We build a rotary injection valve that meters liquid samples into a spectrometer. We need a 0.5 mL sample loop for it: the length of tubing, with a connection at each end, that holds one dose between two valve ports. Laboratories swap loops to change the dose.

1. Hold 0.5 mL, within 10%.
2. Fit two 1/4-28 UNF flat-bottom ports (6.35 mm thread, 0.907 mm pitch). The port floor lies 6.4 to 8.5 mm below the mouth. Anything ahead of the thread must stay under 5.2 mm diameter. At least three threads must engage.
3. Connect by fingers alone. Seal at 150 N mm and survive 300 N mm, without winding up the rest of the loop. Leave neighbouring ports free: each connection at most 8 mm in diameter.
4. Match the valve's rating of 35 bar at room temperature, with a proof pressure of three times that. Daily use is light suction to a few bar, at 5 to 60 °C.
5. Each tightened end must hold a 10 N tug with the loop empty.
6. The sample is drawn in by suction, so lose no more than 0.6 bar with water at 10 mL/min and 20 °C.
7. We measure trace metals: no metal may touch the sample. The passage sees 2% nitric acid, pure water and ethanol, and must have no steps or pockets that hold old sample.
8. Operators must be able to see air bubbles in the loop.
9. Laid flat, fit within 130 x 115 x 8 mm, and stay tidy when handled.
10. Give us a white area at least 35 mm long for the printed volume.
11. We expect 2,000 loops a year. This is a mid-priced consumable: cost matters, but a leak costs more.

We have a general machine shop and an assembly bench, with outside suppliers for mouldings, sheet metal, castings, printed parts, plating, rubber, stock tubing and catalogue hardware.

The designer's answer:

**The dose sets the tube**

Volume, pressure and suction loss all pull on one number, the bore. The tube must also be clear enough to show bubbles and free of metal. That rules out steel, and it rules out PEEK tube, which is opaque. PFA is translucent and stands dilute nitric acid and ethanol, so I start from stock 1/16 inch PFA, 1.59 mm outside.

A 0.5 mm bore would need 500 / 0.196 = 2,550 mm of tube. By the laminar flow formula, that loses about 2.8 bar at 10 mL/min, more than suction can supply. A wide bore fails the other way. Taking PFA's yield as 14 MPa, the wall yields right through at 14 x ln(outside/bore). That is 103 bar for a 0.76 mm bore, just short of the 105 bar proof. For 0.70 mm it is 115 bar. I take 0.70.

At 35 bar the stress at the bore is 3.5 x (0.795² + 0.35²) / (0.795² − 0.35²) = 5.2 MPa.

**Coiling it into the space**

The nominal dose needs about 1,300 mm of this tube. Each tail takes about 90 mm from the bundle to its sealing face. Three round turns would then have to be about 114 mm across at the tube's centre, which leaves nothing to spare in the 115 mm limit once the tube's own width is added. Five turns would fit, but they put a sixth pass through whatever holds the coil. Four turns it is, at radii of roughly 40 to 52 mm.

At those radii the tube comes to 1,379 mm and holds 0.385 x 1,379 = 531 µL. That is 6% high, and I accept it knowingly: it spends much of the upper tolerance. Stock bore varies by about 0.025 mm, so each lot is gauged by weighing a water-filled length. A lot over 0.71 mm is cut up to 50 mm shorter.

PFA is springy, so the coil needs holding. A cable tie would pinch the tube at one spot. Instead, one clear heat-shrink sleeve, 43 mm long, gathers all five passes. The passes sit in a ring against its wall, 1.6 mm between centres at the waist and 2.1 mm at the ends. Stock 9/3 sleeve threads easily over five passes. It would shrink to 3 mm, but the bundle stops it at the girth of a 4.1 mm circle, so it keeps squeezing.

A white sleeve could carry the print as well, but it would hide 5 x 43 = 215 mm, or 16% of the tube, from anyone looking for bubbles. The print goes on a white flag label instead, 38 x 10 mm. Its leg, 5.4 mm wide at the bundle, wraps the sleeve's waist, and its two halves stick together inside the coil, where they cover no tube.

**A seal that fingers can't overdo**

I weigh three ways of ending the tube:

- **A flared flange.** This puts soft PFA under the clamp load. My estimate of thrust at 150 N mm is 150 / (0.14 + 0.23 x 4.8) = 120 N, for a friction of 0.23. On a flange of 4.2 mm that is about 9 MPa, near enough to yield to creep.
- **A ferrule closed by the nut.** This grips harder the harder it is turned, so the user's fingers decide how narrow the bore becomes.
- **A ferrule closed once, at the factory.** I choose this one.

The PEEK ferrule has a 5 mm head and a tapered nose, 2.75 to 2.55 mm over 2.3 mm. It is drilled 1.6 mm and slips over the tube. A stainless 316 ring, bored 0.1 mm under the nose, is pressed up the taper until it lands on the head. The nose closes to 1.5 mm and squeezes the tube. Because the ring is already home, later tightening adds no squeeze. The taper is 2.5° a side, shallow enough to lock by friction, so the ferrule stays on when the loop is out of the valve.

I estimate 9 MPa on the tube over 2.1 mm of nose. With a friction of 0.15 the grip is 0.15 x 9 x π x 1.59 x 2.1 = 14 N. Besides the tube's own diameter, three sizes govern this, so they carry tolerances: the drilled bore H9, the nose taper js7 and the ring's taper JS7.

**A nut meant to turn while the tube stays still**

The nut is loose on the tube, with a 1.8 mm bore at its narrowest. A recess in its tip takes 1.5 mm of the ring, and the recess floor does the pushing. The ring's back edge is chamfered, so the nut rubs at a mean radius of 1.44 mm. The port floor must hold the ferrule at a wider one.

The tube's end stands 0.05 mm proud of the ferrule, so that it seals on the floor itself and shuts off the slip fit behind it. It takes up to 14 x 1.60 = 22 N of the 120 N thrust, where PFA yields, at a mean radius of only 0.60 mm. With a 4.6 mm head, its edges broken by 0.2 mm, the floor's grip would then average 1.37 mm, and the ferrule would turn with the nut. So the head is 5 mm, its edges broken by only 0.1 mm. Its face grips at 1.73 mm, and the average is (22 x 0.60 + 98 x 1.73) / 120 = 1.52 mm.

At equal friction the nut therefore slips first at 150 N mm. Below about 90 N of thrust the tube's share weighs more, and the ferrule may turn with the nut: 0.05 / 0.907 x 360 = 20° before its face lands, and some 68° of the last quarter turn. The margin is narrow, and on a slippery PTFE floor the ferrule may still turn with the nut after that.

With the ferrule seated, the nut's tip stands 2.5 mm off the port floor. The 9 mm thread puts the grip 11.5 mm from the floor, so it clears even the 8.5 mm port by 3 mm. The grip is 6.8 mm across with 30 shallow flutes.

Behind the nut, a clear heat-shrink sleeve 2.4 mm across spreads the bending of the tail. Its end lies 3 mm inside a 9 mm socket, so the nut can slide back 6 mm. The ferrule then stands 8.5 mm ahead of the nut and reaches the deepest floor before the thread starts.

**Making four thousand ends**

The nut is moulded in PEEK. Turning would leave thirty flutes to cut on every piece, while a tool forms them along its pull. In return the walls need 0.5° of draft, and the stepped hole is drafted towards both ends so that two short pins form it. Splits form the thread.

The ferrule is turned, because a gate mark or flash on the sealing face would leak. Face, bore, shoulder and taper come from one chucking. The ring is turned from bar, tumbled and passivated. All sleeves are bought clear cross-linked polyolefin, and the label is bought white polyethylene film.

Assembly runs in this order:

1. Cut the tube to the lot's length and coil it, passing it through the marker sleeve on each turn.
2. Slide on the relief sleeves, 16.5 mm from each end, and shrink all three sleeves at 120 °C.
3. Add nut, ring and ferrule to each tail.
4. Press the ring home in a dummy port whose floor has a pocket 0.05 mm deep for the tube. Bottomed there, the tube stays that much proud.
5. Pull each end with 10 N, then leak-test, flush and dry.
6. Wrap the printed label's leg round the marker sleeve's waist and stick its halves together.

**Check against the brief**

- **Volume:** met at 531 µL, within 450 to 550, provided wide-bore lots are cut shorter. At 0.725 mm, a 50 mm cut leaves 0.413 x 1,329 = 549 µL: too close, so the widest lots must lose more.
- **Ports:** met. The head is 5 mm, under 5.2. In the shallowest port, 6.4 − 2.5 − 0.6 of tip chamfer leaves 3.3 mm, or 3.6 threads against three.
- **Finger tightening:** the 6.8 mm grip meets the 8 mm limit. Sealing at 150 N mm is to be tested, and so is 300 N mm. There the ring's 3.0 mm² front face bears on the head at about 79 MPa, high but below PEEK's yield of around 100. Not winding up the loop is missed on paper: even at equal friction each end may take up to a quarter turn. The nut needs a slippery washer against the ring, with the 79 MPa reworked, then a test on a PTFE floor.
- **Pressure:** the proof is missed on paper. The tube isn't shown to hold 105 bar: a 0.725 mm bore yields right through at 110, on an assumed yield, so the supplier's value is needed. The end load there is 10.5 x 1.99 = 21 N, against an estimated grip of 22 N at worst once pressure swells the tube. That is thin, so the nose must be lengthened, and first samples get a proof test. It must cover the seal too: at 150 N mm the ferrule's face bears on the floor at 98 / 16.1 = 6 MPa, above the working 3.5 MPa but below the proof's 10.5. By that sum it leaks, so the face must shrink below 98 / 10.5 = 9.3 mm², and its slip be reworked.
- **Temperature:** the materials suit 5 to 60 °C. Grip after warm cycling is to be worked out for PFA's creep, then tested.
- **10 N tug:** to be tested. I estimate 14 N at nominal size; the thinnest stock tube has still to be worked out, and every end is pull-tested.
- **Suction loss:** met. It is 0.39 bar, or 0.45 at the smallest bore, and the coil's curvature adds about a tenth: 0.50 bar, against 0.6 allowed.
- **No metal in the sample:** met. Only PFA and PEEK are wetted. The steel ring stays dry unless an end leaks. Concentrated acid would attack the PEEK.
- **No steps or pockets:** missed on paper at 35 bar after a tug, otherwise to be tested. The bore narrows smoothly under each ring, to an estimated 0.55 to 0.66 mm. The slip fit in the ferrule's head leaves a hairline gap round the tube, about 0.04 µL at nominal sizes, which the tube's proud end shuts off at the port floor. The end can bear there with 14 N before it slips in the ferrule, or 14 / 1.60 = 9 MPa, against 3.5 MPa in the sample at most. A 10 N tug pulls the tube the same way as the floor pushes it, so the tube may slip back until only 14 − 10 = 4 N is left on its end, or 4 / 1.60 = 2.5 MPa: enough for daily use, but not for 35 bar. The longer nose must therefore grip with at least 10 + 3.5 x 1.60 = 15.6 N. Carry-over is to be tested, also after a tug and after refitting, since the PFA may creep and no longer stand proud.
- **Visible bubbles:** met in the open turns; hidden in the fittings, 2 x 19.5 = 39 mm, and under the label's leg, 5 x 5.4 = 27 mm, together 5% of the tube. There the need is missed: the leg must be clear, and the buyer must say whether the fittings may hide their share. The sleeves are clear, but at the waist, two of the five passes show only from one face and one only from the other. Whether bubbles show well enough through the shrunk wall is to be tried.
- **Size:** met at 117 x 101 x 6.8 mm, within 130 x 115 x 8, and the marker sleeve keeps the coil together. Laid flat, the coil's crown stands 12 to 15 mm ahead of the sealing faces, so the user swings it clear of the valve when connecting.
- **Print area:** met, 38 mm on the white flag for the 35 asked.
- **Cost:** not costed; the price at 2,000 a year must be worked out before release.

design.py (build123d, millimetres) builds the pieces and their assembly, and ends with product, the parts list, where each made piece names the folder of its shop programs. Its other words: bodies: what moves as one, the first standing still; joins: how the copies of a body hold; joints: a tree, each at 0 in the pose drawn; flexible: thin and springy; stops: copies that meet at the end of a range; order: each copy with the way it comes from, and how far; show: about six seconds of the product at work; set: formed after fitting; part_of: the larger machine; in_place: wound, tied or threaded where it sits; yearly: how many are made in a year; spec: the ratings, loads, sizes and flows of such a product; turn: leaves its place by turning; tolerances: datums, sizes and fits that matter, by piece.

FILE: design.py
"""Sample loop, 0.5 mL: a coil of 1/16 inch PFA tube with a 1/4-28 flat-bottom fitting at each end."""
from itertools import pairwise
from math import radians, sin, sqrt, tan

from build123d import *


DOSE = 500  # microlitres, within 10%; the four turns hold 531
TUBE_D = 1.59  # 1/16 inch
TUBE_BORE = 0.7  # stock 1/16 inch x 0.7 mm tube, cut from the reel
TUBE_PROUD = 0.05  # each end stands ahead of its ferrule and seals on the port floor itself

THREAD_D, THREAD_PITCH, THREAD_L = 6.35, 0.907, 9  # 1/4-28 UNF, for a flat-bottom port
GRIP_D, GRIP_L, GRIP_ROUND = 6.8, 8, 0.8
TIP_CHAMFER = 0.6
RIBS, FLUTE_W, FLUTE_DEPTH = 30, 0.5, 0.2
NUT_BORE, SOCKET_D, SOCKET_L = 1.8, 2.8, 9  # the socket slides back over the relief sleeve
FUNNEL = 30  # degrees a side: leads the tube from the socket into the bore
SOCKET_CHAMFER = 0.3
RECESS_D, RECESS_L = 3.9, 1.5  # takes the lock ring's body and pushes it with its floor
DRAFT = 0.5
NUT_L = THREAD_L + GRIP_L

HEAD_D, HEAD_L, HEAD_CHAMFER = 5, 1.5, 0.1  # ferrule; the 1/4-28 port takes 5.2 at most, and a wide face lets the nut slip first
NOSE_ROOT_D, NOSE_TIP_D, NOSE_L = 2.75, 2.55, 2.3  # self-locking taper, which ends inside the ring
TAPER = (NOSE_ROOT_D - NOSE_TIP_D) / NOSE_L
FERRULE_BORE, LEAD_IN = 1.6, 0.1  # as drilled: it slips over the tube
SWAGED_BORE = 1.5  # the nose's bore once the ring is home

RING_D, RING_NECK_D, RING_NECK_L = 3.7, 3.3, 0.6  # lock ring; it lands on the ferrule's head, so tightening adds no squeeze
RING_PROUD = 1  # neck and flare stand out of the nut
RING_L = RING_PROUD + RECESS_L
RING_CHAMFER = 0.2  # leads into the recess, and leaves a thrust face smaller than the seal, so that the nut slips first
SWAGE = 0.1  # the ring's bore is this much under the turned nose
# Swaging waists the tube by 0.09; the tube and the nose's outside are drawn unsqueezed
RING_MOUTH_D = NOSE_ROOT_D - SWAGE
RING_THROAT_D = RING_MOUTH_D - TAPER * RING_L

# Stock heat-shrink sleeves: they go on loose, and are drawn as shrunk
SHRUNK_BORE = 1.52  # round each pass of the tube
RELIEF_D, RELIEF_R, RELIEF_ARC = 2.4, 150, 8  # outside, and its curve
RELIEF_INSIDE = 3  # straight end within the nut
MARKER_WALL = 0.7  # the bundle's girth holds its waist open at 4.1 across, against a free bore of 3
MARKER_R, MARKER_AT, MARKER_ARC = 47.3, 272, 52  # radius, bearing and sweep about the coil's centre
WAIST_ARC = 15  # it narrows over this sweep on each side of its middle
MARKER_FROM, MARKER_TO = MARKER_AT - MARKER_ARC / 2, MARKER_AT + MARKER_ARC / 2

# White label for the printed volume: folded double inside the coil, with a leg round the marker sleeve's waist
FLAG_L, FLAG_W, FLAG_R = 38, 10, 37.5  # the last is its outer edge's distance from the coil's centre
FILM, LEG_W, LEG_ARC = 0.15, 4.8, 6.5
LEG_SINK = 0.02  # pulled tight, the leg beds into the soft sleeve

# Ends of the nut's funnel, which meets the relief sleeve at the socket's depth
THROAT_Z, SOCKET_Z = (NUT_L - SOCKET_L + (d - RELIEF_D) / 2 / tan(radians(FUNNEL)) for d in (NUT_BORE, SOCKET_D))

# Depths behind the sealing face
NUT_AT = HEAD_L + RING_PROUD
NUT_END = NUT_AT + NUT_L
NUT_FLOAT = SOCKET_L - RELIEF_INSIDE  # the ferrule reaches the deepest port's floor before the thread starts

# Sealing faces: x, y, and the lean of the fitting from +y
LEFT_END, RIGHT_END = (-53, 35.5, 3.5), (58, 38.5, -10)

# The five passes lie in a ring against the marker sleeve's wall: its waist packs them tight, and they spread in its wider ends
PASSES, FIRST_SEAT = 5, 54  # degrees up from outward, about the bundle's middle
PACK, SPLAY = 1.6, 2.1  # between centres, at the waist and in the ends
SEAT_RATIO = 0.5 / sin(radians(180 / PASSES))  # the ring's radius for each mm between centres
BUNDLE_Z = MARKER_WALL + SHRUNK_BORE / 2 + SPLAY * SEAT_RATIO
# The four loose turns: radius and height of the tube's centre at each bearing round the coil
BEARINGS = (0, 60, 120, 180)
TURNS = (
    ((45, 5.2), (47, 3.6), (47.5, 4.2), (46.5, 4.6)),
    ((41.5, 3.6), (44, 3.8), (45.5, 3.8), (41.5, 2.6)),
    ((40.5, 1.2), (42.5, 1.2), (46.5, 1.2), (45, 1.2)),
    ((43, 1.2), (47, 1.2), (51.5, 1.2), (47.5, 1.2)),
)


def end_plane(x, y, lean):
    """A fitting's frame: origin on the sealing face, z back along the tube, x toward the coil."""
    side = Vector(-x, 0, 0).normalized()
    return Plane((x, y, GRIP_D / 2), side.rotate(Axis.Z, lean), Vector(0, -1, 0).rotate(Axis.Z, lean))


LEFT, RIGHT = ENDS = end_plane(*LEFT_END), end_plane(*RIGHT_END)


def polar(bearing, radius, height):
    return Vector(radius, 0, height).rotate(Axis.Z, bearing)


def seat(n, bearing):
    """Radius and height of pass n in the marker sleeve."""
    spacing = PACK + (SPLAY - PACK) * sin(radians(90) * min(abs(bearing - MARKER_AT) / WAIST_ARC, 1)) ** 2
    out, up, _ = Vector(spacing * SEAT_RATIO, 0).rotate(Axis.Z, FIRST_SEAT + 360 / PASSES * n)
    return MARKER_R + out, BUNDLE_Z + up


def tail(start):
    """Centre line in a fitting's frame: straight to the back of the nut, then the relief sleeve's curve."""
    with BuildLine(Plane.XZ) as line:
        straight = Line((0, start), (0, NUT_END))
        JernArc(straight @ 1, straight % 1, RELIEF_R, -RELIEF_ARC)
    return line.wire()


def biarc(a, way_a, b, way_b):
    """Two tangent arcs from a to b, with the given direction at each."""
    chord, spread = b - a, 2 * (1 - way_a.dot(way_b))
    along = chord.dot(way_a + way_b)
    leg = (sqrt(along**2 + spread * chord.length**2) - along) / spread
    knee = (a + b + (way_a - way_b) * leg) / 2
    first = Edge.make_tangent_arc(a, way_a, knee)
    return [first, Edge.make_tangent_arc(knee, first % 1, b)]


def held_pass(n):
    """Arcs of pass n through the marker sleeve: round its left end, into and out of the waist, and round its right end."""
    first, *waist, last = ((polar(bearing, *seat(n, bearing)), polar(bearing + 90, 1, 0))
                           for bearing in (MARKER_FROM, MARKER_AT - WAIST_ARC, MARKER_AT, MARKER_AT + WAIST_ARC, MARKER_TO))
    return [Edge.make_tangent_arc(*first, waist[0][0]), *(arc for a, b in pairwise(waist) for arc in biarc(*a, *b)),
            Edge.make_tangent_arc(*waist[-1], last[0])]


def stations(n):
    """Point and direction of turn n at each bearing."""
    rows = [(MARKER_TO - 360, *seat(n, MARKER_TO)), *((b, *place) for b, place in zip(BEARINGS, TURNS[n])), (MARKER_FROM, *seat(n + 1, MARKER_FROM))]
    for before, (bearing, radius, height), after in zip(rows, rows[1:], rows[2:]):
        swing, out, up = Vector(after) - Vector(before)
        yield polar(bearing, radius, height), Vector(out, radius * radians(swing), up).normalized().rotate(Axis.Z, bearing)


def tube_path():
    """The tube's centre line, from the left sealing face to the right one."""
    left, right = (end * tail(-TUBE_PROUD) for end in ENDS)
    edges, here = list(left.edges()), (left @ 1, left % 1)
    for n in range(PASSES):
        held = held_pass(n)
        edges += [*biarc(*here, held[0] @ 0, held[0] % 0), *held]
        here = held[-1] @ 1, held[-1] % 1
        for there in stations(n) if n < len(TURNS) else [(right @ 1, -(right % 1))]:
            edges += biarc(*here, *there)
            here = there
    return Wire([*edges, *reversed(right.edges())])


def relief_path():
    return tail(NUT_END - RELIEF_INSIDE)


def hose(path, outside, bore):
    with BuildPart() as piece:
        with BuildSketch(Plane(path @ 0, z_dir=path % 0)):
            Circle(outside / 2)
            Circle(bore / 2, mode=Mode.SUBTRACT)
        sweep(path=path)
    return piece.part


def make_tube():
    return hose(tube_path(), TUBE_D, TUBE_BORE)


def make_relief_sleeve():
    return hose(relief_path(), RELIEF_D, SHRUNK_BORE)


def make_marker_sleeve(steps=16):
    """Shrunk round the bundle, hardest at its middle, it takes the outline of the five passes."""
    with BuildPart() as sleeve:
        for wall, mode in ((MARKER_WALL, Mode.ADD), (0, Mode.SUBTRACT)):
            for step in range(steps + 1):
                bearing = MARKER_FROM + MARKER_ARC * step / steps
                with BuildSketch(Plane.XZ.rotated((0, 0, bearing))):
                    Polygon(*(seat(n, bearing) for n in range(PASSES)), align=None)
                    offset(amount=SHRUNK_BORE / 2 + wall)
            loft(mode=mode)
    return sleeve.part


def make_flag():
    """The flag lies level with the bundle's middle; its leg follows the marker sleeve's outline."""
    with BuildPart() as flag:
        with BuildSketch(Plane.XY.offset(BUNDLE_Z).rotated((0, 0, MARKER_AT))):
            with Locations((FLAG_R, 0)):
                Rectangle(FLAG_W, FLAG_L, align=(Align.MAX, Align.CENTER))
                Rectangle(MARKER_R - FLAG_R, LEG_W, align=(Align.MIN, Align.CENTER))
        extrude(amount=FILM, both=True)
        for wall, mode in ((MARKER_WALL + FILM, Mode.ADD), (MARKER_WALL - LEG_SINK, Mode.SUBTRACT)):
            for bearing in (MARKER_AT - LEG_ARC / 2, MARKER_AT, MARKER_AT + LEG_ARC / 2):
                with BuildSketch(Plane.XZ.rotated((0, 0, bearing))):
                    Polygon(*(seat(n, bearing) for n in range(PASSES)), align=None)
                    offset(amount=SHRUNK_BORE / 2 + wall)
            loft(mode=mode)
    return flag.part


def make_nut():
    """The thread starts on z = 0, with the grip above it."""
    with BuildPart() as nut:
        with BuildSketch(Plane.XY.offset(THREAD_L)):
            Circle(GRIP_D / 2)
        extrude(amount=GRIP_L, taper=DRAFT)
        fillet(nut.edges().sort_by(Axis.Z)[-1], GRIP_ROUND)
        with Locations((0, 0, THREAD_L)), PolarLocations(GRIP_D / 2 - FLUTE_DEPTH + FLUTE_W / 2, RIBS):
            Cylinder(FLUTE_W / 2, 2 * GRIP_L, rotation=(0, -DRAFT, 0), mode=Mode.SUBTRACT)
        with BuildSketch():
            Circle(THREAD_D / 2)
        extrude(amount=THREAD_L)
        chamfer(nut.edges().sort_by(Axis.Z)[0], TIP_CHAMFER)
        with BuildSketch(Plane.XZ):  # recess, bore, funnel and socket, drafted toward both ends
            lean = tan(radians(DRAFT))
            mouth = SOCKET_D / 2 + lean * SOCKET_L
            Polygon((0, 0), (RECESS_D / 2 + lean * RECESS_L, 0), (RECESS_D / 2, RECESS_L),
                    (NUT_BORE / 2 + lean * (THROAT_Z - RECESS_L), RECESS_L), (NUT_BORE / 2, THROAT_Z), (SOCKET_D / 2, SOCKET_Z),
                    (mouth, NUT_L - SOCKET_CHAMFER), (mouth + SOCKET_CHAMFER, NUT_L), (0, NUT_L), align=None)
        revolve(axis=Axis.Z, mode=Mode.SUBTRACT)
    return nut.part


def make_ferrule(nose_bore=SWAGED_BORE):
    """The sealing face lies on z = 0. Before swaging, the nose's bore is FERRULE_BORE."""
    tip = HEAD_L + NOSE_L
    with BuildPart() as ferrule:
        with BuildSketch(Plane.XZ):
            Polygon((FERRULE_BORE / 2, 0), (HEAD_D / 2, 0), (HEAD_D / 2, HEAD_L), (NOSE_ROOT_D / 2, HEAD_L), (NOSE_TIP_D / 2, tip),
                    (nose_bore / 2 + LEAD_IN, tip), (nose_bore / 2, tip - LEAD_IN), (nose_bore / 2, HEAD_L + LEAD_IN),
                    (FERRULE_BORE / 2, HEAD_L - LEAD_IN), align=None)
        revolve(axis=Axis.Z)
        chamfer(ferrule.edges().filter_by(GeomType.CIRCLE).group_by(SortBy.RADIUS)[-1], HEAD_CHAMFER)
    return ferrule.part


def make_lock_ring():
    """The mouth of the taper lies on z = 0; the nut bears on the wide face."""
    with BuildPart() as ring:
        with BuildSketch(Plane.XZ):
            Polygon((RING_MOUTH_D / 2, 0), (RING_NECK_D / 2, 0), (RING_NECK_D / 2, RING_NECK_L),
                    (RING_D / 2, RING_PROUD), (RING_D / 2, RING_L), (RING_THROAT_D / 2, RING_L), align=None)
        revolve(axis=Axis.Z)
        chamfer(ring.edges().group_by(Axis.Z)[-1].sort_by(SortBy.RADIUS)[-1], RING_CHAMFER)
    return ring.part


if __name__ == "__main__":
    nut, ferrule, ring, relief = make_nut(), make_ferrule(), make_lock_ring(), make_relief_sleeve()
    assembly = Compound(children=[
        Location() * make_tube(),  # Tube-1
        Location() * make_marker_sleeve(),  # Marker sleeve-1
        Location() * make_flag(),  # Flag-1
        *[end.location * relief for end in ENDS],  # Relief sleeve
        *[end.offset(NUT_AT).location * nut for end in ENDS],  # Nut
        *[end.offset(HEAD_L).location * ring for end in ENDS],  # Lock ring
        *[end.location * ferrule for end in ENDS],  # Ferrule
    ])

WORKING_BAR = 35  # tube and lock-ring fittings, at room temperature
SEATED, TIGHT = 5 * 360, 5.25 * 360  # the ferrule lands after five turns and seals a quarter turn later
FITTINGS = ((1, "left nut", LEFT), (2, "right nut", RIGHT))
NUT_THREAD = {"male": True, "d": THREAD_D, "pitch": THREAD_PITCH, "from": [0, 0, 0], "to": [0, 0, THREAD_L]}

product = {
    "name": "Sample loop, 0.5 mL",
    "yearly": 2000,
    "part_of": "sample injection valve",
    "pieces": {
        # The tube is translucent, and coiled by hand rather than bent arc by arc; the sleeves are clear
        "Tube": {"folder": "tube", "material": "PFA", "finish": "#ecebe8 plastic", "flexible": True},
        "Marker sleeve": {"bought": "clear heat-shrink sleeve 9/3 x 43, cross-linked polyolefin", "material": "LDPE",
                          "finish": "#e4e6e3 plastic", "grams": 0.5, "flexible": True},
        "Flag": {"bought": "white self-adhesive flag label 38 x 10 with a wrap-round leg, polyethylene film", "material": "LDPE",
                 "finish": "#f1ede6 plastic", "grams": 0.13, "flexible": True},
        "Relief sleeve": {"bought": "clear heat-shrink sleeve 2.4/1.2 x 24, cross-linked polyolefin", "material": "LDPE",
                          "finish": "#e4e6e3 plastic", "grams": 0.06, "flexible": True},
        "Nut": {"folder": "nut", "material": "PEEK", "finish": "#a08560 plastic", "threads": [NUT_THREAD]},
        "Lock ring": {"folder": "lock_ring", "material": "stainless steel 316", "finish": "stainless steel"},
        "Ferrule": {"folder": "ferrule", "material": "PEEK", "finish": "#a07a48 plastic", "set": True},
    },
    # The ring lands on the head, so the ferrule's bore and the two tapers alone set the squeeze on the tube
    "tolerances": {
        "Ferrule": {"features": [{"at": [FERRULE_BORE / 2, 0, HEAD_L / 2], "size": "H9"},
                                 {"at": [(NOSE_ROOT_D + NOSE_TIP_D) / 4, 0, HEAD_L + NOSE_L / 2], "size": "js7"},
                                 {"at": [SWAGED_BORE / 2, 0, HEAD_L + NOSE_L / 2], "size": [-0.04, 0.04]}]},
        "Lock ring": {"features": [{"at": [(RING_MOUTH_D + RING_THROAT_D) / 4, 0, RING_L / 2], "size": "JS7"}]},
    },
    "bodies": {"loop": ["Tube-1"], **{name: [f"Nut-{n}"] for n, name, _ in FITTINGS}},
    "joins": [
        *[[sleeve, "Tube-1", "press"] for sleeve in ("Marker sleeve-1", "Relief sleeve-1", "Relief sleeve-2")],  # shrink fits
        ["Flag-1", "Marker sleeve-1", "press"],  # its leg is wrapped tight and stuck down
        *[[f"Ferrule-{n}", "Tube-1", "crimp"] for n in (1, 2)],  # swaged by the lock ring
        *[[f"Lock ring-{n}", f"Ferrule-{n}", "press"] for n in (1, 2)],
    ],
    # In a port the nut also screws in, five turns or so, and carries the tube's end along
    "joints": [{"name": name, "type": "turn-slide", "on": "loop", "moves": name, "at": end.origin, "axis": end.z_dir,
                "range": {"slide": [0, NUT_FLOAT]}} for _, name, end in FITTINGS],
    "stops": [{"joint": f"{name}.slide", "at": at, "between": [f"Nut-{n}", f"{stop}-{n}"]}
              for n, name, _ in FITTINGS for at, stop in ((0, "Lock ring"), (NUT_FLOAT, "Relief sleeve"))],
    # All sleeves are shrunk with air at 120 C before the nuts go on; each ring is pressed home in a dummy port, the tube bottomed in a pocket that leaves it proud
    "order": [
        {"put": ["Marker sleeve-1"]},
        {"put": ["Tube-1"], "in_place": "threaded"},
        *[{"put": [f"{piece}-{n}"], "from": -end.z_dir, "travel": 45}
          for n, _, end in FITTINGS for piece in ("Relief sleeve", "Nut", "Lock ring", "Ferrule")],
        {"put": ["Flag-1"], "in_place": "threaded"},  # its leg is passed round the bundle, then the halves are stuck together
    ],
    "show": [{"move": {f"{name}.{way}": to for _, name, _ in FITTINGS for way, to in move.items()}, "seconds": seconds}
             for move, seconds in (({"slide": NUT_FLOAT}, 1), ({"slide": 0, "turn": -360 * NUT_FLOAT / THREAD_PITCH}, 2.5),
                                   ({"slide": NUT_FLOAT, "turn": 0}, 2), ({"slide": 0}, 0.5))],
    "spec": {
        "size": [117, 101, GRIP_D], "grams": 7, "bar": WORKING_BAR, "range_c": [5, 60],
        "mates": [[f"Nut-{n}", "1/4-28 fitting"] for n in (1, 2)],
        "wetted": ["Tube-1", "Ferrule-1", "Ferrule-2"],
        "meets": ["water", "ethanol", "dilute nitric acid"],
        "flows": [{"of": "water", "bar": WORKING_BAR, "in": LEFT.offset(1).origin, "out": RIGHT.offset(1).origin, "bore": TUBE_BORE}],
        "loads": [{"in": "Tube-1", "bar": WORKING_BAR}],
        "acts": [
            {"act": "lift", "grip": "Marker sleeve-1", "at": polar(MARKER_AT, MARKER_R, BUNDLE_Z), "curve": [[0, 0.07], [100, 0.07]], "source": "worked"},
            *[{"grip": f"Nut-{n}", "at": end.from_local_coords((0, GRIP_D / 2, NUT_END - GRIP_L / 2)), "hold": "Tube-1", "source": "worked", **act}
              for n, name, end in FITTINGS for act in (
                {"act": "draw nut back to inspect ferrule", "joint": f"{name}.slide", "from": 0, "to": NUT_FLOAT,
                 "by": [[f"Nut-{n}", "Tube-1"]], "curve": [[0, 0.002], [NUT_FLOAT, 0.002]]},
                {"act": "spin to find the thread", "joint": f"{name}.turn", "from": 0, "to": -360,
                 "by": [[f"Nut-{n}", "Tube-1"], [f"Nut-{n}", f"Lock ring-{n}"]], "curve": [[0, 0.002], [-360, 0.002]]},
                {"act": "fitting nut", "mate": "1/4-28 port", "source": "usual for finger-tight fittings", "from": 0, "to": TIGHT,
                 "by": [[f"Nut-{n}", f"Lock ring-{n}"], "thread friction", "ferrule on the port floor"], "curve": [[0, 5], [SEATED, 5], [TIGHT, 150]]},
                {"act": "tug the tail to check its grip", "mate": "1/4-28 port", "grip": f"Relief sleeve-{n}", "hold": f"Nut-{n}", "source": "usual check",
                 "at": end.from_local_coords(relief_path() @ 0.6), "by": [[f"Ferrule-{n}", "Tube-1"]], "curve": [[0, 0], [0.3, 10]]},
                {"act": "undo fitting nut", "mate": "1/4-28 port", "source": "usual for finger-tight fittings", "from": TIGHT, "to": 0,
                 "by": [[f"Nut-{n}", f"Lock ring-{n}"], "thread friction"], "curve": [[TIGHT, 110], [SEATED, 5], [0, 5]]})],
        ],
    },
}
